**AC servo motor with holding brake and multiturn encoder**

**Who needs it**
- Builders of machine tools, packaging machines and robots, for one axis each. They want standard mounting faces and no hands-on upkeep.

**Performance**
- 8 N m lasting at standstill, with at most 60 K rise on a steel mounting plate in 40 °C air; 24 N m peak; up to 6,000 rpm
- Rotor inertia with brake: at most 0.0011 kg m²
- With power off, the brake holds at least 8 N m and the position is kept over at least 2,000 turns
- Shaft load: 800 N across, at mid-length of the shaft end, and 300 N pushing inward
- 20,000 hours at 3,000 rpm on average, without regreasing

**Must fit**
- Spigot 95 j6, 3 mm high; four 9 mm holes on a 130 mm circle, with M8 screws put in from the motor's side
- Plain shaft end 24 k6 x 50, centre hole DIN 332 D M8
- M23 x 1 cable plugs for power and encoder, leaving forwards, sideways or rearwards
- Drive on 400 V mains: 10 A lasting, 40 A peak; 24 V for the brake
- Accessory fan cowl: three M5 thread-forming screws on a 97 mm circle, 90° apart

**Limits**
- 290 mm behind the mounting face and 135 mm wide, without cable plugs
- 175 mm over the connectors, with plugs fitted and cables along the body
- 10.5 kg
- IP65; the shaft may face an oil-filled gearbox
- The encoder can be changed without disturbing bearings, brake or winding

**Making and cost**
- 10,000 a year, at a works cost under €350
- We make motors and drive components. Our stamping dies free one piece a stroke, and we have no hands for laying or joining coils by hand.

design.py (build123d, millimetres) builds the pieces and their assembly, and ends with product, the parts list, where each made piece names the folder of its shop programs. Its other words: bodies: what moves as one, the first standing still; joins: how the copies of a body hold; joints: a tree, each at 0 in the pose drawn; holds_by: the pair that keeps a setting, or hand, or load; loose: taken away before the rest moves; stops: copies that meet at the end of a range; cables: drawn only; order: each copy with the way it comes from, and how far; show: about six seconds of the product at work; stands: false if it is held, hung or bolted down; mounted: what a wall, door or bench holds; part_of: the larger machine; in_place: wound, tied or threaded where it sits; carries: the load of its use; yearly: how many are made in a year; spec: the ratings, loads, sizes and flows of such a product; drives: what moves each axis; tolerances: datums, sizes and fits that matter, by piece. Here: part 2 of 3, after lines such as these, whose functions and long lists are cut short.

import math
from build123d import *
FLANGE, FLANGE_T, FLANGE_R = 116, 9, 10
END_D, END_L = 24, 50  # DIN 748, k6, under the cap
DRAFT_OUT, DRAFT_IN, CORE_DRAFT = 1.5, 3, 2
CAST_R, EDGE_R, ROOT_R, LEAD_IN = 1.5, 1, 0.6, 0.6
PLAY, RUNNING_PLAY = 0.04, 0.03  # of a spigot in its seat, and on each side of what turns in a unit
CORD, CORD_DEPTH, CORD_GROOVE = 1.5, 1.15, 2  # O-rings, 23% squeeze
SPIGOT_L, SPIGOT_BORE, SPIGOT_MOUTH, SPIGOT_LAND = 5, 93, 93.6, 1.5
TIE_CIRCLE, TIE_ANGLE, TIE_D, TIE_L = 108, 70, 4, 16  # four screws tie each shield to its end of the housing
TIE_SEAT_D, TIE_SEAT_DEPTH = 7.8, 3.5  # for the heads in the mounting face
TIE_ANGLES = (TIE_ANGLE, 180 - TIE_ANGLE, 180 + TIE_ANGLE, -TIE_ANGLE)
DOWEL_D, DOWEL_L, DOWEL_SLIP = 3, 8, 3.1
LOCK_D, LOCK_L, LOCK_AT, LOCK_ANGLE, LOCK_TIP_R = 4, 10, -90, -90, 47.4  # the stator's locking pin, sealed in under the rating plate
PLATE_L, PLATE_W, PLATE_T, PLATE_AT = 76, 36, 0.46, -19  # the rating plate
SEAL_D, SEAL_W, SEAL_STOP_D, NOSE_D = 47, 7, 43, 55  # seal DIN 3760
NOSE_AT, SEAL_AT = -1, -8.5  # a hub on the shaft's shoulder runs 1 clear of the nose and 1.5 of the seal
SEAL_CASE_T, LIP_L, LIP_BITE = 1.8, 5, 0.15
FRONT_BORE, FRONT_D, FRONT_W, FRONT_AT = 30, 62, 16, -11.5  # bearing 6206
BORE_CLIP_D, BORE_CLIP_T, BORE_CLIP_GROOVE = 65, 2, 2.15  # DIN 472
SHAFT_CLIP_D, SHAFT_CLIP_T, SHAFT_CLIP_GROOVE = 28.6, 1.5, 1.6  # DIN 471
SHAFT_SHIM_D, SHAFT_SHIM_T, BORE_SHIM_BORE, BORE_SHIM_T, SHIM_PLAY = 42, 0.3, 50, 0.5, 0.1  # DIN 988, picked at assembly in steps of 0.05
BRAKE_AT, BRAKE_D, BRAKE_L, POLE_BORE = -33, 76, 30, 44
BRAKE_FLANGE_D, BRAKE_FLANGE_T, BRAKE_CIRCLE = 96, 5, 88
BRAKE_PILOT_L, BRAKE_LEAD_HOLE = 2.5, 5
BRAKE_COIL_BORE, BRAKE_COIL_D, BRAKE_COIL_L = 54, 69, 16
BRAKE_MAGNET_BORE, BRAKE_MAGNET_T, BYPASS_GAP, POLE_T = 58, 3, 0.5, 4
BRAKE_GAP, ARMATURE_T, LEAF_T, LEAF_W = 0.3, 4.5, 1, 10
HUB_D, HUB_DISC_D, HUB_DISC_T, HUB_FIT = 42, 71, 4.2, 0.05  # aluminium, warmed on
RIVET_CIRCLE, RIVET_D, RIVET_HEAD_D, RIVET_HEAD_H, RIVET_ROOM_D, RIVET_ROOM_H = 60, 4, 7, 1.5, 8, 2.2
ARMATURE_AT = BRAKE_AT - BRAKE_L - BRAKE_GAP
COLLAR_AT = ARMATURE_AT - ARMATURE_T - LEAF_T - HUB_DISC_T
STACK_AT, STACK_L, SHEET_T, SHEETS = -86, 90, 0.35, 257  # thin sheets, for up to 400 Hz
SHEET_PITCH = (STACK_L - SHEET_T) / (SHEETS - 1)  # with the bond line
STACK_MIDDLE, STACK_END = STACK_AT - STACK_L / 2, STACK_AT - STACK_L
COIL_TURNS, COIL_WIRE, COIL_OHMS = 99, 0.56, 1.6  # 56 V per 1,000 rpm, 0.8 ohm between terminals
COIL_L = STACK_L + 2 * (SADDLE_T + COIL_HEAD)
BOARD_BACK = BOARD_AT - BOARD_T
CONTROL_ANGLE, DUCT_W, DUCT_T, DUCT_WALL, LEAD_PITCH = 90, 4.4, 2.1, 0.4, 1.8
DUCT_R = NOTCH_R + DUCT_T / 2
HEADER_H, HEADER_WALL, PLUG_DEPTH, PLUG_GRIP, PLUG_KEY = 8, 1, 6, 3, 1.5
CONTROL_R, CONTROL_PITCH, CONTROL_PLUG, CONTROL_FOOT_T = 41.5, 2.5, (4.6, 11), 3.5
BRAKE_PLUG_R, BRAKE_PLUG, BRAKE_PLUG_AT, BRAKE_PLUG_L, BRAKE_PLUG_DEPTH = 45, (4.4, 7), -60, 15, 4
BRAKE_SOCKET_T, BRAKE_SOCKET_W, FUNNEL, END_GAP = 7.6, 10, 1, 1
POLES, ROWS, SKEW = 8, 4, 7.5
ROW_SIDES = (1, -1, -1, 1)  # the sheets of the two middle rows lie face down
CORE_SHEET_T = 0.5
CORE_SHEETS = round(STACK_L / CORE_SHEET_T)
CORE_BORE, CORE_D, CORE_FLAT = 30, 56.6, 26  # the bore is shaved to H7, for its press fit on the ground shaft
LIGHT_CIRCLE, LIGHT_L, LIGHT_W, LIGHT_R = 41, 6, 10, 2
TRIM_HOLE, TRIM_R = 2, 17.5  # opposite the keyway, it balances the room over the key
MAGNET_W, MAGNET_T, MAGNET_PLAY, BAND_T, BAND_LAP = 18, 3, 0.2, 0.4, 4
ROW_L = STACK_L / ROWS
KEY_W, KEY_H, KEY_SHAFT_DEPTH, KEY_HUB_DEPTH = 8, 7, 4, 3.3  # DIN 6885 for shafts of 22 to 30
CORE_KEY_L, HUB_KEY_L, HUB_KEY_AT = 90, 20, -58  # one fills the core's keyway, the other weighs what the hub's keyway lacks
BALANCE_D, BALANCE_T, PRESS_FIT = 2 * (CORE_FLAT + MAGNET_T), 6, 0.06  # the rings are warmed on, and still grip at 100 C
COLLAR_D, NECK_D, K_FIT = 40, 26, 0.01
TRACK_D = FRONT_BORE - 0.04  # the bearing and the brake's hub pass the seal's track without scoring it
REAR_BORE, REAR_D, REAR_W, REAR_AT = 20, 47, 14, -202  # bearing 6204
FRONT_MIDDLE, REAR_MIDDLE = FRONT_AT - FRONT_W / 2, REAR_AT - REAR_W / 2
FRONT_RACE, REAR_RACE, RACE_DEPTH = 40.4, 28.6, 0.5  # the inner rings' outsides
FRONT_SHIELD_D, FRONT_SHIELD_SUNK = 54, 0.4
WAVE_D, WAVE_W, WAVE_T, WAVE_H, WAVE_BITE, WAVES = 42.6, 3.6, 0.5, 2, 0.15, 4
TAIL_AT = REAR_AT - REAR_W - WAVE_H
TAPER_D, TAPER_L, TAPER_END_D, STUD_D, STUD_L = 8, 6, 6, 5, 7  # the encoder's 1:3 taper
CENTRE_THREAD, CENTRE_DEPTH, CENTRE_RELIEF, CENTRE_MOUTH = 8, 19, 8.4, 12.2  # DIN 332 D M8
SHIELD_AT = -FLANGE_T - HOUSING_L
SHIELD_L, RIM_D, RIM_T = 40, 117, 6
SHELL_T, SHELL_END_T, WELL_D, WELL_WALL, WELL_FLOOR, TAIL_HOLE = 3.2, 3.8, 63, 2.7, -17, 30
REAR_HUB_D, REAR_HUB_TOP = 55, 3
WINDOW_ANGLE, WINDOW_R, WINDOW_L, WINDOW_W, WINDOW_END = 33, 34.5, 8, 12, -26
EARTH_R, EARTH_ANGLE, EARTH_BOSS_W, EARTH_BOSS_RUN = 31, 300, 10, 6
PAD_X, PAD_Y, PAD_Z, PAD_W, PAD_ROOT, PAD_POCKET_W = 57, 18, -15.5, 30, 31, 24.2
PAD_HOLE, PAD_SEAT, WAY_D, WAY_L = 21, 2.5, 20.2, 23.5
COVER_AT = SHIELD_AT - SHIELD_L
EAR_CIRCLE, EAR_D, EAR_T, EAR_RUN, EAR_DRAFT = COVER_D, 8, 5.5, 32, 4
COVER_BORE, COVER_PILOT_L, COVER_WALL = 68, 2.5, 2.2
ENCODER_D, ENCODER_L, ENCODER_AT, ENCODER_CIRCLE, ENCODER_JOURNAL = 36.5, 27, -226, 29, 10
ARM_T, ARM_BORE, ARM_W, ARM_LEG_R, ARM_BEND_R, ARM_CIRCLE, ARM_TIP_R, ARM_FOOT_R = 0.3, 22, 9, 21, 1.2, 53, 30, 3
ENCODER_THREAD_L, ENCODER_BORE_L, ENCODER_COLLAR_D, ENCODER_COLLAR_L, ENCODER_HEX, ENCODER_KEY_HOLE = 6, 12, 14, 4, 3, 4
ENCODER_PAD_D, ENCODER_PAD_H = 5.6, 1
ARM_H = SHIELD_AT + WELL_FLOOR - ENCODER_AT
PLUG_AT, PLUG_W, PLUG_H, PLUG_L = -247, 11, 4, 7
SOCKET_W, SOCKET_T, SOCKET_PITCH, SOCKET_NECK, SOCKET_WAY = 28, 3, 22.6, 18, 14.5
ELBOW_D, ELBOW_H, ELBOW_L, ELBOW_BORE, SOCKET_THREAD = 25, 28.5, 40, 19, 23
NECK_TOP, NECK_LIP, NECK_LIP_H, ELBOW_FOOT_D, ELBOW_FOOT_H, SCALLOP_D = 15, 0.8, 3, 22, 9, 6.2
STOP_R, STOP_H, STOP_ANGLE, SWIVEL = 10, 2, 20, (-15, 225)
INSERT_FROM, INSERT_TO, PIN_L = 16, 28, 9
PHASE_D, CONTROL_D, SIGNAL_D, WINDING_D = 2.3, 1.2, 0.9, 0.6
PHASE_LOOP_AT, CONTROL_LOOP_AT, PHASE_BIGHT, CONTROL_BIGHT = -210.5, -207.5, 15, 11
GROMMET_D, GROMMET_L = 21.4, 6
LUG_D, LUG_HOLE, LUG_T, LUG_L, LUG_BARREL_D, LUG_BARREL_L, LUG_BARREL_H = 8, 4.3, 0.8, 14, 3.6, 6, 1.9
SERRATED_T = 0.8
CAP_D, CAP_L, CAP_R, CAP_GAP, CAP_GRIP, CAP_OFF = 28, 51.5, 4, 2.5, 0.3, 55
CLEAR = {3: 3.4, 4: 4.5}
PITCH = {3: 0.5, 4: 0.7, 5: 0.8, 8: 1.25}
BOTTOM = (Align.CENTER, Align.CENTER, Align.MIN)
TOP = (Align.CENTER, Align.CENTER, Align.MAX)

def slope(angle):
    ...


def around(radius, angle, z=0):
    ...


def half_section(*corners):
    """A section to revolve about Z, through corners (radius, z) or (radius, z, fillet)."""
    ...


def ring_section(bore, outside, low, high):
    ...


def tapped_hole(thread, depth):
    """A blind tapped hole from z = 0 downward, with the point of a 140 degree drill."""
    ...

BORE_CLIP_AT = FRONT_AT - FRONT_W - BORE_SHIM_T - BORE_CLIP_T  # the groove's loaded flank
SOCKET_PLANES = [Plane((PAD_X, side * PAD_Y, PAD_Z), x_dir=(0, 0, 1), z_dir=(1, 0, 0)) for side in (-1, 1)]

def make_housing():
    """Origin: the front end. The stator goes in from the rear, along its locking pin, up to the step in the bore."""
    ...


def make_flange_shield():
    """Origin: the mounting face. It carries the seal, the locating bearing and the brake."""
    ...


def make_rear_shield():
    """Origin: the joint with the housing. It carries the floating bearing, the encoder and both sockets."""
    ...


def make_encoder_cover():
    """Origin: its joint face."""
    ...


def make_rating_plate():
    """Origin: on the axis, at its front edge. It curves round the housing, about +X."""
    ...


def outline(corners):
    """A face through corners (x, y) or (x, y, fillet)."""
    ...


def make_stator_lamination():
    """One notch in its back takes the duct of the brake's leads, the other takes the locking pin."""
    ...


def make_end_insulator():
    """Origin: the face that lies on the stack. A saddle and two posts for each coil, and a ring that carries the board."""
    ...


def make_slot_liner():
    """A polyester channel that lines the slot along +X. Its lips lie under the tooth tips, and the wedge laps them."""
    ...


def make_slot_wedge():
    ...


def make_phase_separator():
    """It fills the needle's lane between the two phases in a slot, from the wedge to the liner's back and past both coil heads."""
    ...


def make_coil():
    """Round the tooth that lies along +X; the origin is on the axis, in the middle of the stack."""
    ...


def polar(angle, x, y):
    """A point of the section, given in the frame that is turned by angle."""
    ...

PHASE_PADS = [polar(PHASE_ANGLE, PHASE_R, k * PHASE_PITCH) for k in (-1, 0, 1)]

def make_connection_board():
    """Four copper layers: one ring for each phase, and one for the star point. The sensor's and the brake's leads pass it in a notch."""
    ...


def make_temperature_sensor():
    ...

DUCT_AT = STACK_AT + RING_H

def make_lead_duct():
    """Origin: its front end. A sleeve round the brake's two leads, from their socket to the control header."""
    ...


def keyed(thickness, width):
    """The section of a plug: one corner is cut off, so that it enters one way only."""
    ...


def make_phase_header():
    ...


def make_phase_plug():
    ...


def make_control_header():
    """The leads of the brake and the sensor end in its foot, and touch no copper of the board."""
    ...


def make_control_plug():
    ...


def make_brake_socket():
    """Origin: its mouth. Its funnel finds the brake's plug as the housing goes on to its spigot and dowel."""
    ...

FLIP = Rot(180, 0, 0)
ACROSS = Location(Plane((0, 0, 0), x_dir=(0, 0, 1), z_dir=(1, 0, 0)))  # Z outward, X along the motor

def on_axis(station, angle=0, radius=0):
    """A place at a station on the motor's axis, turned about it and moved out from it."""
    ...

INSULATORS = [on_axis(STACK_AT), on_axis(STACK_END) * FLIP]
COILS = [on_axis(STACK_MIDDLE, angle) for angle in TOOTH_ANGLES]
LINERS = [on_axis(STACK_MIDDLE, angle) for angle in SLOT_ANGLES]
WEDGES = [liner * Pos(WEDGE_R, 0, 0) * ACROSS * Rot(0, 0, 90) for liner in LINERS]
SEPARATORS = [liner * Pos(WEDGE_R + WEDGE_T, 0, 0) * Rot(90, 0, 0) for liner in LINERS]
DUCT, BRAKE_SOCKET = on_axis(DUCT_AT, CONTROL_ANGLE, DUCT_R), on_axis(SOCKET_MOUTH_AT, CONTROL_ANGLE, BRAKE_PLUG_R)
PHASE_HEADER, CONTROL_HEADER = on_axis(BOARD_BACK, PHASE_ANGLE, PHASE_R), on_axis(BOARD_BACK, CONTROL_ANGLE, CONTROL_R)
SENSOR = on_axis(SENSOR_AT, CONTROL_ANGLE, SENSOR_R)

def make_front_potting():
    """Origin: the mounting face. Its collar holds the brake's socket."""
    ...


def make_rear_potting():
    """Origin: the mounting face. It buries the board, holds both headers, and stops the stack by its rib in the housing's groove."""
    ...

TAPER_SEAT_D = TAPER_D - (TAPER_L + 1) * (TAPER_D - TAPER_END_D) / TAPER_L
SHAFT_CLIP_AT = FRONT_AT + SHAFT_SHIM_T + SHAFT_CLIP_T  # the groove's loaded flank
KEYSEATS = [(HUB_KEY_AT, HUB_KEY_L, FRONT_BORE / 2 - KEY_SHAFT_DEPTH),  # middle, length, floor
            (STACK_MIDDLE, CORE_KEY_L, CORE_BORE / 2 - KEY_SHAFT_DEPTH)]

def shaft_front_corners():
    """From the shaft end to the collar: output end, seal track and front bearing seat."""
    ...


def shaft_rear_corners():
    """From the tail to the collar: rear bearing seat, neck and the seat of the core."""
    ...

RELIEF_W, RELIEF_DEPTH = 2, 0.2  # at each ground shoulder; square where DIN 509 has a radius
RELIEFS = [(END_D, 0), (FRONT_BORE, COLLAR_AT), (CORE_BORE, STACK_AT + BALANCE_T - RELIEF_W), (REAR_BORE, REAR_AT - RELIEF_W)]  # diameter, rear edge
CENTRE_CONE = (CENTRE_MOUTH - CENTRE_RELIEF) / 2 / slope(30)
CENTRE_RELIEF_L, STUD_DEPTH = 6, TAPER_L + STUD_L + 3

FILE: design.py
def make_shaft():
    """Origin: the shoulder of the shaft end, flush with the mounting face."""
    with BuildPart() as shaft:
        revolve(half_section((0, END_L), *shaft_front_corners(), *shaft_rear_corners()[::-1], (0, TAIL_AT)), Axis.Z)
        revolve(ring_section(SHAFT_CLIP_D, COLLAR_D, SHAFT_CLIP_AT - SHAFT_CLIP_GROOVE, SHAFT_CLIP_AT), Axis.Z, mode=Mode.SUBTRACT)
        revolve(ring_section(TRACK_D, COLLAR_D, SHAFT_CLIP_AT, 0), Axis.Z, mode=Mode.SUBTRACT)
        for diameter, edge in RELIEFS:
            revolve(ring_section(diameter - 2 * RELIEF_DEPTH, diameter + 1, edge, edge + RELIEF_W), Axis.Z, mode=Mode.SUBTRACT)
        with Locations((0, 0, END_L)):
            add(tapped_hole(CENTRE_THREAD, CENTRE_DEPTH), mode=Mode.SUBTRACT)
            Cone(CENTRE_RELIEF / 2, CENTRE_MOUTH / 2, CENTRE_CONE, align=TOP, mode=Mode.SUBTRACT)
            Cylinder(CENTRE_RELIEF / 2, CENTRE_RELIEF_L, align=TOP, mode=Mode.SUBTRACT)
        with Locations(Plane((0, 0, TAIL_AT), z_dir=(0, 0, -1))):
            add(tapped_hole(STUD_D, STUD_DEPTH), mode=Mode.SUBTRACT)
            Cone(TAPER_SEAT_D / 2, TAPER_D / 2, TAPER_L + 1, align=TOP, mode=Mode.SUBTRACT)
        for middle, length, floor in KEYSEATS:
            with BuildSketch(Plane((floor, 0, middle), x_dir=(0, 0, 1), z_dir=(1, 0, 0))):
                SlotOverall(length, KEY_W)
            extrude(amount=KEY_W, mode=Mode.SUBTRACT)
    return shaft.part


def parallel_key(length):
    with BuildPart() as key:
        with BuildSketch():
            SlotOverall(length, KEY_W)
        extrude(amount=KEY_H)
    return key.part


def make_core_key():
    return parallel_key(CORE_KEY_L)


def make_hub_key():
    return parallel_key(HUB_KEY_L)


POCKET_W, KEYWAY_W = MAGNET_W + MAGNET_PLAY, KEY_W + 0.05
KEYWAY_TOP = CORE_BORE / 2 + KEY_HUB_DEPTH
POLE_ANGLES = [SKEW / 2 + 360 / POLES * k for k in range(POLES)]
LIGHT_ANGLES = [angle for k, angle in enumerate(POLE_ANGLES) if k % (POLES // 2)]


def make_rotor_lamination():
    """Its poles stand half the skew off its keyway, so that a row which lies face down is skewed the other way. The windows are in opposite pairs."""
    with BuildPart() as sheet:
        with BuildSketch():
            Circle(CORE_D / 2)
            Circle(CORE_BORE / 2, mode=Mode.SUBTRACT)
            with PolarLocations(CORE_FLAT + 2, POLES, POLE_ANGLES[0]):
                Rectangle(4, POCKET_W, mode=Mode.SUBTRACT)
            with Locations(*[Location(around(LIGHT_CIRCLE / 2, angle), angle) for angle in LIGHT_ANGLES]):
                RectangleRounded(LIGHT_L, LIGHT_W, LIGHT_R, mode=Mode.SUBTRACT)
            with Locations((KEYWAY_TOP - 3, 0)):
                RectangleRounded(6, KEYWAY_W, 0.25, mode=Mode.SUBTRACT)
            with Locations((-TRIM_R, 0)):
                Circle(TRIM_HOLE / 2, mode=Mode.SUBTRACT)
        extrude(amount=CORE_SHEET_T)
    return sheet.part


def make_magnet():
    """Origin: on the axis. A flat back and a round crown."""
    with BuildPart() as magnet:
        with BuildSketch():
            Circle(CORE_FLAT + MAGNET_T)
            with Locations((CORE_FLAT, 0)):
                Rectangle(2 * MAGNET_T, MAGNET_W, align=(Align.MIN, Align.CENTER), mode=Mode.INTERSECT)
        extrude(amount=ROW_L - MAGNET_PLAY)
    return magnet.part


def plain_ring(bore, outside, height):
    with BuildPart() as ring:
        revolve(ring_section(bore, outside, 0, height), Axis.Z)
    return ring.part


def make_rotor_band():
    """Wound over the magnets, which are bonded in the core's pockets, and on to both balance rings."""
    return plain_ring(BALANCE_D, BALANCE_D + 2 * BAND_T, STACK_L + 2 * BAND_LAP)


def make_balance_ring():
    """The finished rotor is balanced to G2.5 by shallow holes in the faces of both rings; they differ from rotor to rotor and are left off."""
    with BuildPart() as ring:
        revolve(ring_section(CORE_BORE, BALANCE_D, 0, BALANCE_T), Axis.Z)
        chamfer(ring.edges().filter_by(GeomType.CIRCLE), LEAD_IN)
    return ring.part


# ---------------------------------------------------------------- bearings and seals

def ball_row(race, width, ball):
    """The room that a bearing's balls sweep."""
    return Solid.make_torus(race / 2 + width / 4 - RACE_DEPTH, ball, Plane.XY.offset(width / 2))


def inner_ring(bore, race, width):
    with BuildPart() as ring:
        revolve(ring_section(bore, race, 0, width), Axis.Z)
        chamfer(ring.edges().filter_by(GeomType.CIRCLE).group_by(SortBy.RADIUS)[0], 0.3)
        add(ball_row(race, width, width / 4), mode=Mode.SUBTRACT)
    return ring.part


def outer_ring(race, outside, width):
    """With the balls, their cage and both shields."""
    with BuildPart() as ring:
        revolve(ring_section(race + 0.2, outside, 0, width), Axis.Z)
        chamfer(ring.edges().filter_by(GeomType.CIRCLE).group_by(SortBy.RADIUS)[-1], 0.3)
        add(ball_row(race, width, width / 4 - 0.02))
    return ring.part


def make_front_inner_ring():
    return inner_ring(FRONT_BORE, FRONT_RACE, FRONT_W)


def make_front_outer_ring():
    with BuildPart() as ring:
        add(outer_ring(FRONT_RACE, FRONT_D, FRONT_W))
        with Locations((0, 0, 0), (0, 0, FRONT_W)):
            Cylinder(FRONT_SHIELD_D / 2, 2 * FRONT_SHIELD_SUNK, mode=Mode.SUBTRACT)
    return ring.part


def make_rear_inner_ring():
    return inner_ring(REAR_BORE, REAR_RACE, REAR_W)


def make_rear_outer_ring():
    return outer_ring(REAR_RACE, REAR_D, REAR_W)


def circlip(outside, bore, lug_r, lug_d, gap, thickness):
    """A ring between two circles (diameter, shift) that tapers toward its opening at +X, with an eye at each end."""
    with BuildPart() as clip:
        with BuildSketch():
            with Locations((outside[1], 0)):
                Circle(outside[0] / 2)
            with Locations((bore[1], 0)):
                Circle(bore[0] / 2, mode=Mode.SUBTRACT)
            with Locations(around(lug_r, gap), around(lug_r, -gap)):
                Circle(lug_d / 2)
                Circle(1, mode=Mode.SUBTRACT)
            Polygon((0, 0), around(outside[0], -gap / 2.5)[:2], around(outside[0], gap / 2.5)[:2], align=None, mode=Mode.SUBTRACT)
        extrude(amount=thickness)
    return clip.part


def make_shaft_circlip():
    return circlip((34, -0.8), (SHAFT_CLIP_D, 0), 17.2, 4.8, 14, SHAFT_CLIP_T)


def make_bore_circlip():
    return circlip((BORE_CLIP_D, 0), (56.6, 1.2), 28, 6, 12, BORE_CLIP_T)


def make_shaft_shim():
    """One sets the brake's gap, the other takes up the play between the inner ring and its circlip."""
    return plain_ring(FRONT_BORE + SHIM_PLAY, SHAFT_SHIM_D, SHAFT_SHIM_T)


def make_bore_shim():
    """It takes up the play between the outer ring and its circlip, so that only the bearing's own play adds to the brake's gap."""
    return plain_ring(BORE_SHIM_BORE, FRONT_D - SHIM_PLAY, BORE_SHIM_T)


def make_wave_spring():
    """Four waves, pressed a little into the bearing that it loads."""
    steps, rise = 8 * WAVES, WAVE_H + WAVE_BITE - WAVE_T
    with BuildPart() as spring:
        for half in range(2):
            for k in range(steps // 2 + 1):
                angle = 360 * k / steps + 180 * half
                with BuildSketch(Plane.XZ.rotated((0, 0, angle))):
                    with Locations((WAVE_D / 2, WAVE_T / 2 + rise * math.sin(math.radians(WAVES * angle / 2)) ** 2)):
                        Rectangle(WAVE_W, WAVE_T)
            loft(ruled=True)
    return spring.part


def make_shaft_seal():
    """Origin: its inner face. The lip is turned outward, against a gearbox's oil."""
    bore, rim = FRONT_BORE / 2, SEAL_D / 2
    case = [(bore + 1, 0), (rim - 0.5, 0), (rim, 1), (rim, SEAL_W), (rim - SEAL_CASE_T, SEAL_W), (rim - SEAL_CASE_T, SEAL_CASE_T)]
    lip = [(bore + 2.2, SEAL_CASE_T), (bore + 2.6, LIP_L), (bore + 0.8, LIP_L), (bore - LIP_BITE, LIP_L - 0.9), (bore - LIP_BITE, LIP_L - 1.3), (bore + 1, 2)]
    with BuildPart() as seal:
        revolve(half_section(*case, *lip), Axis.Z)
    return seal.part


def o_ring(bore):
    with BuildPart() as ring:
        Torus((bore + CORD) / 2, CORD / 2)
    return ring.part


def make_housing_o_ring():
    return o_ring(97.5)


def make_cover_o_ring():
    return o_ring(COVER_BORE)


def make_front_seat_o_ring():
    return o_ring(FRONT_D)


def make_rear_seat_o_ring():
    return o_ring(REAR_D)


def make_socket_o_ring():
    return o_ring(PAD_HOLE + 1)


def make_shaft_cap():
    """Origin: its mouth. Soft, and stretched over the shaft end."""
    bore, length, depth = END_D / 2 - CAP_GRIP, CAP_L - CAP_GAP, END_L - CAP_GAP
    with BuildPart() as cap:
        revolve(half_section((bore, 0), (CAP_D / 2, 0), (CAP_D / 2, length, CAP_R), (0, length), (0, depth), (bore, depth, 1.8)), Axis.Z)
    return cap.part


# ---------------------------------------------------------------- brake, drawn open

OUTER_POLE_AT = BRAKE_AT - BRAKE_FLANGE_T - BRAKE_MAGNET_T
OUTER_POLE_L = BRAKE_L - BRAKE_FLANGE_T - BRAKE_MAGNET_T
OUTER_POLE_BORE = BRAKE_COIL_BORE + 2 * BYPASS_GAP
BRAKE_LEAD_AT = OUTER_POLE_AT - POLE_T - 4


def make_brake_inner_pole():
    """Origin: its mounting face. Its pilot enters the bearing's seat."""
    pilot, bore = (FRONT_D - PLAY) / 2, POLE_BORE / 2
    with BuildPart() as pole:
        revolve(half_section((bore, BRAKE_PILOT_L), (pilot - 0.5, BRAKE_PILOT_L), (pilot, BRAKE_PILOT_L - 0.5), (pilot, 0),
                             (BRAKE_D / 2, 0), (BRAKE_D / 2, -BRAKE_FLANGE_T), (BRAKE_COIL_BORE / 2, -BRAKE_FLANGE_T),
                             (BRAKE_COIL_BORE / 2, -BRAKE_L), (bore, -BRAKE_L)), Axis.Z)
        with BuildSketch():
            with PolarLocations(BRAKE_D / 2, 4, 45):
                SlotCenterToCenter(BRAKE_CIRCLE - BRAKE_D, BRAKE_FLANGE_D - BRAKE_CIRCLE)
            with PolarLocations(BRAKE_CIRCLE / 2, 4, 45):
                Circle(CLEAR[4] / 2, mode=Mode.SUBTRACT)
        extrude(amount=-BRAKE_FLANGE_T)
    return pole.part


def make_brake_magnet():
    return plain_ring(BRAKE_MAGNET_BORE, BRAKE_D, BRAKE_MAGNET_T)


def make_brake_outer_pole():
    """Origin: the face on the magnet. The coil's leads leave through its side."""
    with BuildPart() as pole:
        revolve(half_section((OUTER_POLE_BORE / 2, 0), (BRAKE_D / 2, 0), (BRAKE_D / 2, -OUTER_POLE_L), (BRAKE_COIL_D / 2, -OUTER_POLE_L),
                             (BRAKE_COIL_D / 2, -POLE_T), (OUTER_POLE_BORE / 2, -POLE_T)), Axis.Z)
        with Locations(Plane((BRAKE_D / 2, 0, BRAKE_LEAD_AT - OUTER_POLE_AT), z_dir=(1, 0, 0))):
            Hole(BRAKE_LEAD_HOLE / 2, (BRAKE_D - BRAKE_COIL_D) / 2 + 1)
    return pole.part


def make_brake_coil():
    return plain_ring(BRAKE_COIL_BORE, BRAKE_COIL_D, BRAKE_COIL_L)


def make_brake_plug():
    """Origin: the root of its nose. It covers the leads' hole in the outer pole, so that no lead lies free beside the armature."""
    with BuildPart() as plug:
        with BuildSketch():
            with Locations((BRAKE_PLUG[0] / 2 + HEADER_WALL, 0)):
                Rectangle(BRAKE_PLUG_R / 2, BRAKE_SOCKET_W, align=(Align.MAX, Align.CENTER))
            with Locations((-BRAKE_PLUG_R, 0)):
                Circle(BRAKE_D / 2, mode=Mode.SUBTRACT)
        extrude(amount=BRAKE_PLUG_L)
        extrude(keyed(*BRAKE_PLUG), amount=-BRAKE_PLUG_DEPTH - END_GAP)
        chamfer(plug.edges().group_by(Axis.Z)[0], LEAD_IN)
        with Locations(Plane((0, 0, BRAKE_LEAD_AT - BRAKE_PLUG_AT), z_dir=(1, 0, 0))):
            Cylinder(BRAKE_LEAD_HOLE / 2, BRAKE_PLUG_R / 2, align=TOP, mode=Mode.SUBTRACT)
    return plug.part


def make_brake_armature():
    """Origin: its friction face. Three rivets hold it on the flat spring."""
    with BuildPart() as armature:
        revolve(ring_section(POLE_BORE, BRAKE_D, -ARMATURE_T, 0), Axis.Z)
        with Locations((0, 0, -ARMATURE_T)):
            with PolarLocations(RIVET_CIRCLE / 2, 3, 60):
                Cylinder(RIVET_D / 2, LEAF_T, align=TOP)
            with Locations((0, 0, -LEAF_T)), PolarLocations(RIVET_CIRCLE / 2, 3, 60):
                Cylinder(RIVET_HEAD_D / 2, RIVET_HEAD_H, align=TOP)
            with PolarLocations(RIVET_CIRCLE / 2, 3):
                Cylinder(RIVET_ROOM_D / 2, RIVET_ROOM_H, align=BOTTOM, mode=Mode.SUBTRACT)
    return armature.part


def make_brake_spring():
    with BuildPart() as spring:
        revolve(ring_section(RIVET_CIRCLE - LEAF_W, RIVET_CIRCLE + LEAF_W, 0, LEAF_T), Axis.Z)
        with PolarLocations(RIVET_CIRCLE / 2, 6):
            Hole(RIVET_D / 2)
    return spring.part


def make_brake_hub():
    """Origin: the face on the shaft's collar. Keyed and shrunk on; its sleeve and a shim reach the front bearing, and so set the brake's gap."""
    length, bore = FRONT_AT - FRONT_W - SHAFT_SHIM_T - COLLAR_AT, (FRONT_BORE + K_FIT - HUB_FIT) / 2
    with BuildPart() as hub:
        revolve(half_section((bore + LEAD_IN, 0), (HUB_DISC_D / 2, 0), (HUB_DISC_D / 2, HUB_DISC_T), (HUB_D / 2, HUB_DISC_T, EDGE_R),
                             (HUB_D / 2, length - 1), (HUB_D / 2 - 1, length), (bore, length), (bore, LEAD_IN)), Axis.Z)
        with Locations((FRONT_BORE / 2 + KEY_HUB_DEPTH, 0, 0)):
            Box(KEY_W, KEY_W, length, align=(Align.MAX, Align.CENTER, Align.MIN), mode=Mode.SUBTRACT)
        with PolarLocations(RIVET_CIRCLE / 2, 3, 60):
            Hole(RIVET_ROOM_D / 2)
        with Locations((0, 0, HUB_DISC_T)), PolarLocations(RIVET_CIRCLE / 2, 3):
            Cylinder(RIVET_D / 2, LEAF_T, align=BOTTOM)
        with Locations((0, 0, HUB_DISC_T + LEAF_T)), PolarLocations(RIVET_CIRCLE / 2, 3):
            Cylinder(RIVET_HEAD_D / 2, RIVET_HEAD_H, align=BOTTOM)
    return hub.part


# ---------------------------------------------------------------- encoder

PLUG_SEAT = ENCODER_D / 2 - PLUG_L + 2


def make_encoder_body():
    """Origin: the top of its two mounting pads. The plug's socket opens to the side, and a hexagon key passes down its axis."""
    with BuildPart() as body:
        with Locations((0, 0, -ENCODER_PAD_H)):
            Cylinder(ENCODER_D / 2, ENCODER_L - ENCODER_PAD_H, align=TOP)
        chamfer(body.edges().filter_by(GeomType.CIRCLE), 0.8)
        with PolarLocations(ENCODER_CIRCLE / 2, 2):
            Cylinder(ENCODER_PAD_D / 2, ENCODER_PAD_H, align=TOP)
        Cylinder(ENCODER_JOURNAL / 2 + RUNNING_PLAY, ENCODER_BORE_L, align=TOP, mode=Mode.SUBTRACT)
        with Locations((0, 0, ENCODER_COLLAR_L - ENCODER_BORE_L)):
            Cylinder(ENCODER_COLLAR_D / 2, ENCODER_COLLAR_L + 0.05, align=TOP, mode=Mode.SUBTRACT)
        Hole(ENCODER_KEY_HOLE / 2)
        with PolarLocations(ENCODER_CIRCLE / 2, 2):
            Cylinder(1.5, ENCODER_THREAD_L, align=TOP, mode=Mode.SUBTRACT)
        with Locations(Location(around(PLUG_SEAT, WINDOW_ANGLE, PLUG_AT - ENCODER_AT), WINDOW_ANGLE)):
            Box(PLUG_L, PLUG_W, PLUG_H, align=(Align.MIN, Align.CENTER, Align.CENTER), mode=Mode.SUBTRACT)
    return body.part


def make_encoder_shaft():
    """Origin: the large end of its taper. A key in its hexagon socket screws it into the rotor."""
    tip, neck, end = TAPER_L + STUD_L + 1, -2, ENCODER_AT - TAIL_AT - ENCODER_BORE_L
    journal, collar, step = ENCODER_JOURNAL / 2, ENCODER_COLLAR_D / 2 - 0.1, end + ENCODER_COLLAR_L - RUNNING_PLAY
    with BuildPart() as shaft:
        revolve(half_section((0, tip), (STUD_D / 2 - 0.5, tip), (STUD_D / 2, tip - 0.5), (STUD_D / 2, TAPER_L), (TAPER_END_D / 2, TAPER_L),
                             (TAPER_D / 2, 0), (TAPER_D / 2, neck), (journal, neck), (journal, step), (collar, step), (collar, end), (0, end)), Axis.Z)
        with BuildSketch(Plane.XY.offset(end)):
            RegularPolygon(ENCODER_HEX / 2, 6, major_radius=False)
        extrude(amount=ENCODER_COLLAR_L, mode=Mode.SUBTRACT)
    return shaft.part


def make_encoder_plug():
    with BuildPart() as plug:
        Box(PLUG_L, PLUG_W, PLUG_H, align=(Align.MIN, Align.CENTER, Align.CENTER))
        with Locations((PLUG_L, 0, 0)):
            Box(1.5, PLUG_W + 1.5, PLUG_H + 1, align=(Align.MAX, Align.CENTER, Align.CENTER))
    return plug.part


def make_torque_arm():
    """Origin: the face on the encoder's pads. Between these and the two cranked legs, its ring gives 0.5 mm each way along the axis."""
    inner, outer = ARM_BEND_R, ARM_BEND_R + ARM_T
    with BuildPart() as arm:
        with BuildSketch() as ring:
            Circle(ENCODER_D / 2)
            Rectangle(ARM_W, 2 * (ARM_LEG_R - inner))
            Circle(ARM_BORE / 2, mode=Mode.SUBTRACT)
            with PolarLocations(ENCODER_CIRCLE / 2, 2):
                Circle(CLEAR[3] / 2, mode=Mode.SUBTRACT)
        extrude(amount=ARM_T)
        with BuildPart(mode=Mode.PRIVATE) as leg:
            crank = outline([(ARM_LEG_R - 2, 0), (ARM_LEG_R + ARM_T, 0, outer), (ARM_LEG_R + ARM_T, ARM_H - ARM_T, inner), (ARM_TIP_R, ARM_H - ARM_T),
                             (ARM_TIP_R, ARM_H), (ARM_LEG_R, ARM_H, outer), (ARM_LEG_R, ARM_T, inner), (ARM_LEG_R - 2, ARM_T)])
            extrude(Plane.YZ * crank, amount=ARM_W / 2, both=True)
            fillet(leg.edges().filter_by(Axis.Z).group_by(Axis.Y)[-1], ARM_FOOT_R)
            with Locations((0, ARM_CIRCLE / 2, ARM_H)):
                Hole(CLEAR[3] / 2)
        with PolarLocations(0, 2):
            add(leg.part)
    return arm.part


# ---------------------------------------------------------------- sockets

def make_socket_base():
    """Origin: the face on the pad. The elbow turns on its neck, between the two sides of a stop."""
    pilot, neck = PAD_HOLE / 2 - 0.15, SOCKET_NECK / 2
    with BuildPart() as base:
        with BuildSketch():
            RectangleRounded(SOCKET_W, SOCKET_W, 2.6)
            with GridLocations(SOCKET_PITCH, SOCKET_PITCH, 2, 2):
                Circle(1.6, mode=Mode.SUBTRACT)
        extrude(amount=SOCKET_T)
        revolve(half_section((0, -2), (pilot - 0.4, -2), (pilot, -1.6), (pilot, 1), (neck, SOCKET_T), (neck, NECK_TOP - NECK_LIP_H),
                             (neck + NECK_LIP, NECK_TOP - NECK_LIP_H), (neck + NECK_LIP, NECK_TOP), (0, NECK_TOP)), Axis.Z)
        revolve(ring_section(PAD_HOLE + 0.6, PAD_HOLE + 0.6 + 2 * CORD_GROOVE, 0, CORD_DEPTH), Axis.Z, mode=Mode.SUBTRACT)
        Hole(SOCKET_WAY / 2, 2 * NECK_TOP)
        revolve(ring_section(SOCKET_NECK - 1, 2 * STOP_R, SOCKET_T, SOCKET_T + STOP_H).rotate(Axis.Z, -STOP_ANGLE / 2), Axis.Z, STOP_ANGLE)
    return base.part


def socket_elbow(way):
    """Origin: that of its base. The thread M23 x 1 points along +X; way is the sense in which it swings outward."""
    neck, foot, crown = SOCKET_NECK / 2 + RUNNING_PLAY, ELBOW_FOOT_D / 2, ELBOW_D / 2 - 0.5
    low, lip, roof = SOCKET_T + RUNNING_PLAY, NECK_TOP - NECK_LIP_H - RUNNING_PLAY, ELBOW_H + ELBOW_BORE / 2 + 0.3
    barrel = Plane((0, 0, ELBOW_H), z_dir=(1, 0, 0))
    first, last = sorted(-way * angle for angle in SWIVEL)
    with BuildPart() as elbow:
        revolve(half_section((0, low), (foot, low), (foot, ELBOW_FOOT_H), (crown, ELBOW_FOOT_H + 1.5), (crown, ELBOW_H + crown, 9), (0, ELBOW_H + crown)),
                Axis.Z)
        with BuildSketch(barrel):
            Circle(ELBOW_D / 2)
        extrude(amount=INSERT_TO - 3)
        with Locations(barrel):
            Cylinder(SOCKET_THREAD / 2, ELBOW_L, align=BOTTOM)
        chamfer(elbow.edges().group_by(Axis.X)[-1], 0.6)
        with Locations(barrel):
            Cylinder(SOCKET_WAY / 2, ELBOW_L, align=BOTTOM, mode=Mode.SUBTRACT)
        with Locations(barrel.offset(INSERT_FROM)):
            Cylinder(ELBOW_BORE / 2, ELBOW_L, align=BOTTOM, mode=Mode.SUBTRACT)
        # Scallops let the base's screws and their driver pass
        with GridLocations(SOCKET_PITCH, SOCKET_PITCH, 2, 2):
            Cylinder(SCALLOP_D / 2, 2 * ELBOW_H, align=BOTTOM, mode=Mode.SUBTRACT)
        revolve(half_section((0, 0), (neck, 0), (neck, lip), (neck + NECK_LIP, lip), (neck + NECK_LIP, roof, 7), (0, roof)), Axis.Z, mode=Mode.SUBTRACT)
        track = ring_section(SOCKET_NECK - 1, 2 * STOP_R + 0.2, SOCKET_T, SOCKET_T + STOP_H + 0.2)
        revolve(track.rotate(Axis.Z, first - STOP_ANGLE / 2), Axis.Z, last - first + STOP_ANGLE, mode=Mode.SUBTRACT)
    return elbow.part


def make_power_elbow():
    return socket_elbow(1)


def make_signal_elbow():
    return socket_elbow(-1)


POWER_PINS = [around(4, angle)[:2] for angle in (45, 135, 225, 315)]
SMALL_PINS = [around(5.5, angle)[:2] for angle in (0, 90, 180, 270)]
SIGNAL_PINS = [around(5, 45 * k)[:2] for k in range(8)]


def insert(*groups):
    """Origin: its back. A keyed contact carrier with groups of (places, pin diameter)."""
    length = INSERT_TO - INSERT_FROM
    with BuildPart() as carrier:
        Cylinder(ELBOW_BORE / 2, length, align=BOTTOM)
        with Locations((0, 0, length)):
            for places, diameter in groups:
                with Locations(*places):
                    Cylinder(diameter / 2, PIN_L, align=BOTTOM)
            with Locations(around(ELBOW_BORE / 2 - 1.2, 22.5)):
                Cylinder(1, PIN_L + 1, align=BOTTOM)
    return carrier.part


def make_power_insert():
    return insert((POWER_PINS, 2), (SMALL_PINS, 1))


def make_signal_insert():
    return insert((SIGNAL_PINS, 1))


def grommet(*groups):
    """Origin: its outer face. It grips groups of (places, lead diameter) in a socket's way; the slits that take the leads are shut."""
    with BuildPart() as rubber:
        Cone(GROMMET_D / 2 - GROMMET_L * slope(CORE_DRAFT), GROMMET_D / 2, GROMMET_L, align=TOP)
        for places, diameter in groups:
            with Locations(*places):
                Hole(diameter / 2)
    return rubber.part


def make_power_grommet():
    return grommet((POWER_PINS, PHASE_D), (SMALL_PINS, CONTROL_D))


def make_signal_grommet():
    return grommet((SIGNAL_PINS, SIGNAL_D))


def make_earth_lug():
    with BuildPart() as lug:
        with BuildSketch():
            Circle(LUG_D / 2)
            Rectangle(LUG_L - LUG_BARREL_L + 2, LUG_BARREL_D, align=(Align.MIN, Align.CENTER))
            Circle(LUG_HOLE / 2, mode=Mode.SUBTRACT)
        extrude(amount=LUG_T)
        with Locations(Plane((LUG_L, 0, LUG_BARREL_H), z_dir=(1, 0, 0))):
            Cylinder(LUG_BARREL_D / 2, LUG_BARREL_L, align=TOP)
    return lug.part


def make_earth_washer():
    """As it is pressed; its teeth are left off."""
    return plain_ring(LUG_HOLE, LUG_D, SERRATED_T)


# ---------------------------------------------------------------- screws

def cap_screw(thread, length, head_d, head_h, key):
    with BuildPart() as screw:
        tip = 0.12 * thread
        revolve(half_section((0, -length), (thread / 2 - tip, -length), (thread / 2, tip - length), (thread / 2, 0),
                             (head_d / 2, 0), (head_d / 2, 0.9 * head_h), (0.45 * head_d, head_h), (0, head_h)), Axis.Z)
        with BuildSketch(Plane.XY.offset(head_h)):
            RegularPolygon(key / 2, 6, major_radius=False)
        extrude(amount=-0.55 * head_h, mode=Mode.SUBTRACT)
    return screw.part


def button_screw(thread, length, key):
    """ISO 7380."""
    tip, head_r, head_h = 0.12 * thread, 0.95 * thread, 0.55 * thread
    with BuildPart() as screw:
        revolve(half_section((0, -length), (thread / 2 - tip, -length), (thread / 2, tip - length), (thread / 2, 0), (head_r, 0), (head_r, 0.15 * head_h),
                             (0.84 * head_r, 0.6 * head_h, thread / 2), (0.42 * head_r, head_h), (0, head_h)), Axis.Z)
        with BuildSketch(Plane.XY.offset(head_h)):
            RegularPolygon(key / 2, 6, major_radius=False)
        extrude(amount=-0.6 * head_h, mode=Mode.SUBTRACT)
    return screw.part


def plain_pin(diameter, length):
    """ISO 2338."""
    with BuildPart() as pin:
        Cylinder(diameter / 2, length, align=BOTTOM)
        chamfer(pin.edges().filter_by(GeomType.CIRCLE), diameter / 10)
    return pin.part


def make_dowel():
    return plain_pin(DOWEL_D, DOWEL_L)


def make_locking_pin():
    return plain_pin(LOCK_D, LOCK_L)


# ---------------------------------------------------------------- placing

MOTOR = Location(Plane((0, 0, RIM_D / 2), x_dir=(0, 1, 0), z_dir=(1, 0, 0)))


def at(station, angle=0, radius=0):
    return MOTOR * on_axis(station, angle, radius)


def rotor_sheet_place(k):
    face_up = ROW_SIDES[k * ROWS // CORE_SHEETS] > 0
    return at(STACK_AT - (k + 1) * CORE_SHEET_T) if face_up else at(STACK_AT - k * CORE_SHEET_T) * FLIP


MAGNET_PLACES = [(STACK_AT - (row + 1) * ROW_L + MAGNET_PLAY / 2, side * angle) for row, side in enumerate(ROW_SIDES) for angle in POLE_ANGLES]
TIES = [at(station, angle, TIE_CIRCLE / 2) * turn for station, turn in ((SHIELD_AT - RIM_T, FLIP), (-TIE_SEAT_DEPTH, Rot())) for angle in TIE_ANGLES]
SOCKETS = [at(SHIELD_AT) * Location(plane) for plane in SOCKET_PLANES]
INSERTS = [socket * Location(Plane((INSERT_FROM, 0, ELBOW_H), x_dir=(0, 0, 1), z_dir=(1, 0, 0))) for socket in SOCKETS]
EARTH = at(SHIELD_AT + REAR_HUB_TOP, EARTH_ANGLE, EARTH_R) * Rot(0, 0, 90)

# ---------------------------------------------------------------- wiring

def world(point):
    return list((MOTOR * Pos(point)).position)


def lead(diameter, colour, corners, socket=None):
    """A lead along straight runs between corners, which are rounded to over three diameters. It may start in a socket's elbow."""
    points = [Vector(corner) for corner in corners]
    ways = [(b - a).normalized() for a, b in zip(points, points[1:])]
    stops = [(points[0], ways[0])]
    for corner, before, after in zip(points[1:], ways, ways[1:]):
        reach = max(3.2 * diameter * slope(before.get_angle(after) / 2), 0.8)
        stops += [(corner - before * reach, before), (corner + after * reach, after)]
    stops.append((points[-1], ways[-1]))
    through = [[socket if socket and point.X > PAD_X + NECK_TOP else "frame", world(point), [way.Z, way.X, way.Y]] for point, way in stops]
    return {"d": diameter, "finish": colour + " plastic", "through": through}


def from_contact(side, pin, end_x):
    """The corners from the back of one contact, down the socket's neck and through a hole of its grommet, into the rear shield.

    The leads are laid with a quarter turn in the neck: that is their slack, and they lie straight in the middle of the swivel.
    """
    u, v = pin
    y, z = side * PAD_Y, SHIELD_AT + PAD_Z
    up, across = -side * v, side * u
    elbow = [(PAD_X + ELBOW_H + up, y + across, z + INSERT_FROM), (PAD_X + ELBOW_H + up, y + across, z - up), (PAD_X + NECK_TOP + 1.5, y + across, z - up)]
    return elbow + [(PAD_X - 1, y + v, z - u), (end_x, y + v, z - u)]


def service_loop(diameter, colour, pin, bend_x, radius, station, start, end, bights):
    """A lead from the power socket round the bearing's hub, which keeps it off the shaft, to its pole on a plug.

    The loop lets the rear shield stand 30 off the housing while the plug is pushed in or drawn. Where its way round is too short for that,
    it has a bight: bights gives the corner that sinks between the shield's ribs, and how deep.
    """
    sweep = math.remainder(math.degrees(math.atan2(end[1], end[0])) - start, 360)
    steps = round(abs(sweep) / 22)
    loop = [around(radius, start + sweep * k / steps, station - bights.get(k, 0)) for k in range(steps)]
    return lead(diameter, colour, [*from_contact(-1, pin, bend_x), *loop, (*end, station), (*end, BOARD_BACK - HEADER_H - PLUG_GRIP)], "power socket")


def phase_lead(pole, colour, pin, bend_x, radius, start, bight=None):
    return service_loop(PHASE_D, colour, POWER_PINS[pin], bend_x, radius, PHASE_LOOP_AT, start, PHASE_PADS[pole], {bight: PHASE_BIGHT})


def control_lead(pole, colour, pin, bend_x, radius, start, bight=None):
    end = polar(CONTROL_ANGLE, CONTROL_R, (pole - 1.5) * CONTROL_PITCH)
    return service_loop(CONTROL_D, colour, SMALL_PINS[pin], bend_x, radius, CONTROL_LOOP_AT, start, end, {bight: CONTROL_BIGHT})


def earth_lead():
    way = Vector(around(1, EARTH_ANGLE + 90))
    lug = Vector(around(EARTH_R, EARTH_ANGLE, SHIELD_AT + REAR_HUB_TOP + LUG_BARREL_H)) + way * LUG_L
    return lead(PHASE_D, "green", [*from_contact(-1, POWER_PINS[1], 40), lug + way * 10, lug], "power socket")


def brake_leads(side, colour):
    """From the control header through the duct to the brake's socket, and from its plug to the coil."""
    place = lambda x, z: (*polar(CONTROL_ANGLE, x, side * LEAD_PITCH / 2), z)
    return [lead(CONTROL_D, colour, [place(DUCT_R, BOARD_BACK), place(DUCT_R, DUCT_AT)]),
            lead(CONTROL_D, colour, [place(BRAKE_PLUG_R, BRAKE_LEAD_AT), place(BRAKE_COIL_D / 2, BRAKE_LEAD_AT)])]


def encoder_lead(pin, colour):
    u, v = pin
    place = lambda r, z: (Rot(0, 0, WINDOW_ANGLE) * Pos(r, 0.6 * v, z)).position
    floor, turn, plug = SHIELD_AT + WELL_FLOOR - 0.3 * u, 27 + 0.3 * u, PLUG_AT - 0.2 * u
    corners = [place(WINDOW_R + 2.5, floor - 3), place(turn, floor - 4), place(turn, plug), place(PLUG_SEAT + PLUG_L, plug)]
    return lead(SIGNAL_D, colour, from_contact(1, pin, 44) + corners, "signal socket")


def coil_end(pad):
    return lead(WINDING_D, "#b5651d", [(*pad, STACK_MIDDLE - COIL_L / 2), (*pad, BOARD_BACK)])


if __name__ == "__main__":
    stator_sheet, insulator, liner, wedge, coil = make_stator_lamination(), make_end_insulator(), make_slot_liner(), make_slot_wedge(), make_coil()
    separator, rotor_sheet, magnet = make_phase_separator(), make_rotor_lamination(), make_magnet()
    balance_ring, shaft_shim = make_balance_ring(), make_shaft_shim()
    housing_o_ring, socket_o_ring, socket_base, dowel = make_housing_o_ring(), make_socket_o_ring(), make_socket_base(), make_dowel()
    tie_screw, brake_screw, earth_screw = cap_screw(TIE_D, TIE_L, 7, 2.8, 2.5), cap_screw(4, 12, 7, 4, 3), button_screw(4, 8, 2.5)
    socket_screw, arm_screw = cap_screw(3, 8, 5.5, 3, 2.5), cap_screw(3, 6, 5.5, 3, 2.5)
    cover_screw, encoder_screw = button_screw(3, 10, 2), button_screw(3, 5, 2)
    groove = SPIGOT_LAND + CORD_GROOVE / 2
    assembly = Compound(children=[
        at(0) * make_flange_shield(),  # Flange shield-1
        at(-FLANGE_T) * make_housing(),  # Housing-1
        at(SHIELD_AT) * make_rear_shield(),  # Rear shield-1
        at(COVER_AT) * make_encoder_cover(),  # Encoder cover-1
        at(PLATE_AT, LOCK_ANGLE) * make_rating_plate(),  # Rating plate-1
        *[at(STACK_AT - SHEET_T - k * SHEET_PITCH) * stator_sheet for k in range(SHEETS)],  # Stator lamination
        *[MOTOR * place * insulator for place in INSULATORS],  # End insulator
        *[MOTOR * place * liner for place in LINERS],  # Slot liner
        *[MOTOR * place * wedge for place in WEDGES],  # Slot wedge
        *[MOTOR * place * coil for place in COILS],  # Coil
        *[MOTOR * place * separator for place in SEPARATORS],  # Phase separator
        MOTOR * SENSOR * make_temperature_sensor(),  # Temperature sensor-1
        at(BOARD_BACK) * make_connection_board(),  # Connection board-1
        MOTOR * PHASE_HEADER * make_phase_header(),  # Phase header-1
        MOTOR * PHASE_HEADER * make_phase_plug(),  # Phase plug-1
        MOTOR * CONTROL_HEADER * make_control_header(),  # Control header-1
        MOTOR * CONTROL_HEADER * make_control_plug(),  # Control plug-1
        MOTOR * DUCT * make_lead_duct(),  # Lead duct-1
        MOTOR * BRAKE_SOCKET * make_brake_socket(),  # Brake socket-1
        at(0) * make_front_potting(),  # Front potting-1
        at(0) * make_rear_potting(),  # Rear potting-1
        at(0) * make_shaft(),  # Shaft-1
        at(KEYSEATS[0][0], 0, KEYSEATS[0][2]) * ACROSS * make_hub_key(),  # Hub key-1
        at(KEYSEATS[1][0], 0, KEYSEATS[1][2]) * ACROSS * make_core_key(),  # Core key-1
        *[rotor_sheet_place(k) * rotor_sheet for k in range(CORE_SHEETS)],  # Rotor lamination
        *[at(*place) * magnet for place in MAGNET_PLACES],  # Magnet
        at(STACK_END - BAND_LAP) * make_rotor_band(),  # Rotor band-1
        *[at(station) * balance_ring for station in (STACK_AT, STACK_END - BALANCE_T)],  # Balance ring
        at(FRONT_AT - FRONT_W) * make_front_inner_ring(),  # Front inner ring-1
        at(FRONT_AT - FRONT_W) * make_front_outer_ring(),  # Front outer ring-1
        at(REAR_AT - REAR_W) * make_rear_inner_ring(),  # Rear inner ring-1
        at(REAR_AT - REAR_W) * make_rear_outer_ring(),  # Rear outer ring-1
        at(FRONT_MIDDLE) * make_front_seat_o_ring(),  # Front seat O-ring-1
        at(REAR_MIDDLE) * make_rear_seat_o_ring(),  # Rear seat O-ring-1
        *[at(station) * shaft_shim for station in (FRONT_AT - FRONT_W - SHAFT_SHIM_T, FRONT_AT)],  # Shaft shim
        at(BORE_CLIP_AT + BORE_CLIP_T) * make_bore_shim(),  # Bore shim-1
        at(SHAFT_CLIP_AT - SHAFT_CLIP_T) * make_shaft_circlip(),  # Shaft circlip-1
        at(BORE_CLIP_AT) * make_bore_circlip(),  # Bore circlip-1
        at(TAIL_AT) * make_wave_spring(),  # Wave spring-1
        at(SEAL_AT) * make_shaft_seal(),  # Shaft seal-1
        at(CAP_GAP) * make_shaft_cap(),  # Shaft cap-1
        at(BRAKE_AT) * make_brake_inner_pole(),  # Brake inner pole-1
        at(OUTER_POLE_AT) * make_brake_magnet(),  # Brake magnet-1
        at(OUTER_POLE_AT, CONTROL_ANGLE) * make_brake_outer_pole(),  # Brake outer pole-1
        at(OUTER_POLE_AT - POLE_T - BRAKE_COIL_L) * make_brake_coil(),  # Brake coil-1
        at(BRAKE_PLUG_AT, CONTROL_ANGLE, BRAKE_PLUG_R) * make_brake_plug(),  # Brake plug-1
        at(ARMATURE_AT) * make_brake_armature(),  # Brake armature-1
        at(COLLAR_AT + HUB_DISC_T) * make_brake_spring(),  # Brake spring-1
        at(COLLAR_AT) * make_brake_hub(),  # Brake hub-1
        *[at(BRAKE_AT - BRAKE_FLANGE_T, 45 + 90 * k, BRAKE_CIRCLE / 2) * FLIP * brake_screw for k in range(4)],  # Brake screw
        at(ENCODER_AT) * make_encoder_body(),  # Encoder body-1
        at(TAIL_AT) * make_encoder_shaft(),  # Encoder shaft-1
        at(PLUG_AT, WINDOW_ANGLE, PLUG_SEAT) * make_encoder_plug(),  # Encoder plug-1
        at(ENCODER_AT) * make_torque_arm(),  # Torque arm-1
        *[at(ENCODER_AT + ARM_T, angle, ENCODER_CIRCLE / 2) * encoder_screw for angle in (0, 180)],  # Encoder screw
        *[at(SHIELD_AT + WELL_FLOOR - ARM_T, angle, ARM_CIRCLE / 2) * FLIP * arm_screw for angle in (90, 270)],  # Arm screw
        *[socket * socket_base for socket in SOCKETS],  # Socket base
        SOCKETS[0] * make_power_elbow(),  # Power elbow-1
        SOCKETS[1] * make_signal_elbow(),  # Signal elbow-1
        INSERTS[0] * make_power_insert(),  # Power insert-1
        INSERTS[1] * make_signal_insert(),  # Signal insert-1
        SOCKETS[0] * Pos(0, 0, -PAD_SEAT) * make_power_grommet(),  # Power grommet-1
        SOCKETS[1] * Pos(0, 0, -PAD_SEAT) * make_signal_grommet(),  # Signal grommet-1
        *[socket * Pos(0, 0, CORD_DEPTH / 2) * socket_o_ring for socket in SOCKETS],  # Socket O-ring
        *[socket * hole * Pos(0, 0, SOCKET_T) * socket_screw for socket in SOCKETS for hole in GridLocations(SOCKET_PITCH, SOCKET_PITCH, 2, 2)],  # Socket screw
        EARTH * make_earth_lug(),  # Earth lug-1
        EARTH * Pos(0, 0, LUG_T) * make_earth_washer(),  # Earth washer-1
        EARTH * Pos(0, 0, LUG_T + SERRATED_T) * earth_screw,  # Earth screw-1
        *[at(station) * housing_o_ring for station in (-FLANGE_T - groove, SHIELD_AT + groove)],  # Housing O-ring
        at(COVER_AT - CORD_DEPTH / 2) * make_cover_o_ring(),  # Cover O-ring-1
        *[at(station - DOWEL_L / 2, 180, TIE_CIRCLE / 2) * dowel for station in (-FLANGE_T, SHIELD_AT)],  # Dowel
        at(LOCK_AT, LOCK_ANGLE, LOCK_TIP_R) * ACROSS * make_locking_pin(),  # Locking pin-1
        *[place * tie_screw for place in TIES],  # Tie screw
        *[at(COVER_AT - EAR_T, 45 + 90 * k, EAR_CIRCLE / 2) * FLIP * cover_screw for k in range(4)],  # Cover screw
    ])


def copies(name, count):
    return [f"{name}-{k + 1}" for k in range(count)]


def made(folder, material, finish):
    return {"folder": folder, "material": material, "finish": finish}


def bought(name, finish, material, grams, **more):
    return {"bought": name, "finish": finish, "material": material, "grams": grams, **more}


def thread(male, diameter, start, end):
    return {"male": male, "d": diameter, "pitch": PITCH[diameter], "from": list(start), "to": list(end)}


def put(names, way, travel):
    return {"put": names if isinstance(names, list) else [names], "from": list(way), "travel": travel}


def outward(angle):
    return [0, *around(1, angle)[:2]]


def ground_seat(diameter, station, limits):
    """A seat of the shaft, which is drawn K_FIT over the size that its limits count from."""
    return {"at": [-(diameter + K_FIT) / 2, 0, station], "size": [round(limit - K_FIT, 3) for limit in limits]}


def stacked(sheets):
    return [[a, b, "glue"] for a, b in zip(sheets, sheets[1:])]


FRONT, REAR, SIDE = (1, 0, 0), (-1, 0, 0), (0, 1, 0)
BLACK = "#25282a paint"
BRAKE = "permanent-magnet holding brake 10 N m, 24 V 0.75 A"
ENCODER = "optical multiturn encoder 36 mm, 128 sin/cos periods, 4096 turns, RS-485, 7 to 12 V 60 mA"
RESIN = "casting resin, filled epoxy, class H, 1 W/(m K)"
PHASE_PAIR = "polarised latching connector, 3 poles, 630 V 25 A, 40 A peak, 150 C"
CONTROL_PAIR = "polarised latching connector, 4 poles, 250 V 3 A, 150 C"
SOCKET = "M23 angled swivel socket with friction seal, IP67"
STATOR_SHEETS, ROTOR_SHEETS, MAGNETS = copies("Stator lamination", SHEETS), copies("Rotor lamination", CORE_SHEETS), copies("Magnet", ROWS * POLES)
TIE_SCREWS = copies("Tie screw", len(TIES))
SOCKET_AXES = [world((PAD_X + SOCKET_T, side * PAD_Y, SHIELD_AT + PAD_Z)) for side in (-1, 1)]
SWIVELS = {"power swivel": ["Socket base-1", "Power elbow-1"], "signal swivel": ["Socket base-2", "Signal elbow-1"]}

product = {
    "name": "Synchronous servo motor, frame 060, with brake and multiturn encoder",
    "yearly": 10000,
    "part_of": "machine axis",
    "stands": False,
    "mounted": ["Flange shield-1"],
    "pieces": {
        "Flange shield": made("flange_shield", "aluminium A380", BLACK),
        "Housing": made("housing", "aluminium 6063-T6", BLACK),
        "Rear shield": made("rear_shield", "aluminium A380", BLACK),
        "Encoder cover": made("encoder_cover", "aluminium A380", BLACK),
        "Rating plate": made("rating_plate", "aluminium 1050-H14", "aluminium"),
        # The strip of both laminations (EN 10106) comes with bonding varnish on both sides, which insulates the sheets and bonds their stack
        "Stator lamination": made("stator_lamination", "electrical steel M270-35A", "steel"),
        "End insulator": made("end_insulator", "PPS-GF40", "#8a6a3c plastic"),
        "Slot liner": made("slot_liner", "PET", "white plastic"),
        "Slot wedge": made("slot_wedge", "PET", "white plastic"),  # class F polyester laminate
        "Phase separator": made("phase_separator", "PET", "white plastic"),  # class F polyester laminate
        "Coil": bought(f"enamelled copper wire {COIL_WIRE} mm, class H, {COIL_TURNS} turns, {COIL_OHMS} ohm", "copper", "copper", 52),
        "Temperature sensor": bought("temperature sensor KTY84-130 in a double sleeve, reinforced insulation 4 kV, 2 mA", "white plastic", "PET", 0.1),
        "Connection board": made("connection_board", "FR4", "green plastic"),
        "Phase header": bought(PHASE_PAIR + ", header", "black plastic", "PPS-GF40", 2),
        "Phase plug": bought(PHASE_PAIR + ", plug", "black plastic", "PPS-GF40", 2),
        "Control header": bought(CONTROL_PAIR + ", header", "#d9d2bd plastic", "PPS-GF40", 1),
        "Control plug": bought(CONTROL_PAIR + ", plug", "#d9d2bd plastic", "PPS-GF40", 1),
        "Lead duct": bought("flat insulating sleeve, coated glass braid, class H, 4 kV", "#a8402a plastic", "glass fibre", 1),
        "Brake socket": bought("polarised blind-mate socket, 2 floating contacts, 250 V 3 A, 150 C", "#d9d2bd plastic", "PPS-GF40", 1),
        "Front potting": bought(RESIN, "#3a3128 plastic", "epoxy", 60),
        "Rear potting": bought(RESIN, "#3a3128 plastic", "epoxy", 85),
        "Shaft": made("shaft", "steel C45", "steel"),
        "Hub key": bought(f"parallel key DIN 6885 A {KEY_W}x{KEY_H}x{HUB_KEY_L}", "steel", "steel C45", 8),
        "Core key": bought(f"parallel key DIN 6885 A {KEY_W}x{KEY_H}x{CORE_KEY_L}", "steel", "steel C45", 38.8),
        "Rotor lamination": made("rotor_lamination", "electrical steel M400-50A", "steel"),
        "Magnet": bought("NdFeB magnet N42UH, loaf 18 x 3 x 22.3, nickel plated", "nickel", "NdFeB", 7.6),
        "Rotor band": bought("glass-fibre tape in epoxy, 0.4 mm", "#d8cf8a plastic", "glass fibre", 12),
        "Balance ring": made("balance_ring", "aluminium 6061-T6", "aluminium"),
        "Front inner ring": bought("ball bearing 6206-2Z, greased for life", "steel", "bearing steel 100Cr6", 65),
        "Front outer ring": bought("ball bearing 6206-2Z, greased for life", "steel", "bearing steel 100Cr6", 135),
        "Rear inner ring": bought("ball bearing 6204-2Z, greased for life", "steel", "bearing steel 100Cr6", 34),
        "Rear outer ring": bought("ball bearing 6204-2Z, greased for life", "steel", "bearing steel 100Cr6", 76),
        "Front seat O-ring": {"bought": f"ORING {FRONT_D}x{CORD}", "material": "rubber FKM"},
        "Rear seat O-ring": {"bought": f"ORING {REAR_D}x{CORD}", "material": "rubber FKM"},
        "Shaft circlip": bought("circlip DIN 471 30x1.5", "blackened steel", "spring steel", 3, flexible=True),
        "Bore circlip": bought("circlip DIN 472 62x2", "blackened steel", "spring steel", 11, flexible=True),
        "Shaft shim": bought(f"shim washer DIN 988 30x42x{SHAFT_SHIM_T}", "steel", "spring steel", 1.6),
        "Bore shim": bought(f"shim washer DIN 988 50x62x{BORE_SHIM_T}", "steel", "spring steel", 4),
        "Wave spring": bought("wave spring washer for a 47 mm bearing, free height 3, 130 N at 2 mm", "blackened steel", "spring steel", 2, flexible=True),
        "Shaft seal": bought("shaft seal DIN 3760 A 30x47x7 FKM", "#5a3a28 rubber", "rubber FKM", 11),
        "Shaft cap": bought("protective cap 24 x 50, soft PVC", "#b0342c plastic", "TPE", 8),
        "Brake inner pole": bought(BRAKE + ", magnet body", "zinc steel", "mild steel S235", 305),
        "Brake magnet": bought(BRAKE + ", magnet body", "nickel", "NdFeB", 43),
        "Brake outer pole": bought(BRAKE + ", magnet body", "zinc steel", "mild steel S235", 180),
        "Brake coil": bought(BRAKE + ", magnet body", "black plastic", "copper", 125),
        "Brake plug": bought(BRAKE + ", magnet body", "#d9d2bd plastic", "PPS-GF40", 3),
        "Brake armature": bought(BRAKE + ", armature set", "blackened steel", "mild steel S235", 106),
        "Brake spring": bought(BRAKE + ", armature set", "steel", "spring steel", 14),
        "Brake hub": bought(BRAKE + ", armature set", "aluminium", "aluminium 7075-T6", 110),
        "Brake screw": {"bought": "ISO4762 M4x12"},
        "Encoder body": bought(ENCODER, "#3b5f8a plastic", "aluminium 6061-T6", 55,
                               threads=[thread(False, 3, (x, 0, 0), (x, 0, -ENCODER_THREAD_L)) for x in (ENCODER_CIRCLE / 2, -ENCODER_CIRCLE / 2)]),
        "Encoder shaft": bought(ENCODER, "steel", "stainless steel 303", 17,
                                threads=[thread(True, STUD_D, (0, 0, TAPER_L), (0, 0, TAPER_L + STUD_L + 1))]),
        "Encoder plug": bought("keyed crimp plug, 8 poles, 1 A", "white plastic", "PA6", 1),
        "Torque arm": made("torque_arm", "stainless spring steel 301", "stainless steel"),
        "Encoder screw": {"bought": "ISO7380 M3x5"},
        "Arm screw": {"bought": "ISO4762 M3x6"},
        "Socket base": bought(SOCKET, "nickel", "zinc", 18),
        "Power elbow": bought(SOCKET, "nickel", "zinc", 66),
        "Signal elbow": bought(SOCKET, "nickel", "zinc", 66),
        "Power insert": bought("M23 contact insert, 4 pins 630 V 30 A and 4 pins 250 V 7 A", "#d9731a plastic", "PA6-GF30 V0", 12),
        "Signal insert": bought("M23 contact insert, 8 pins 160 V 7 A", "#3d8a4a plastic", "PA6-GF30 V0", 9),
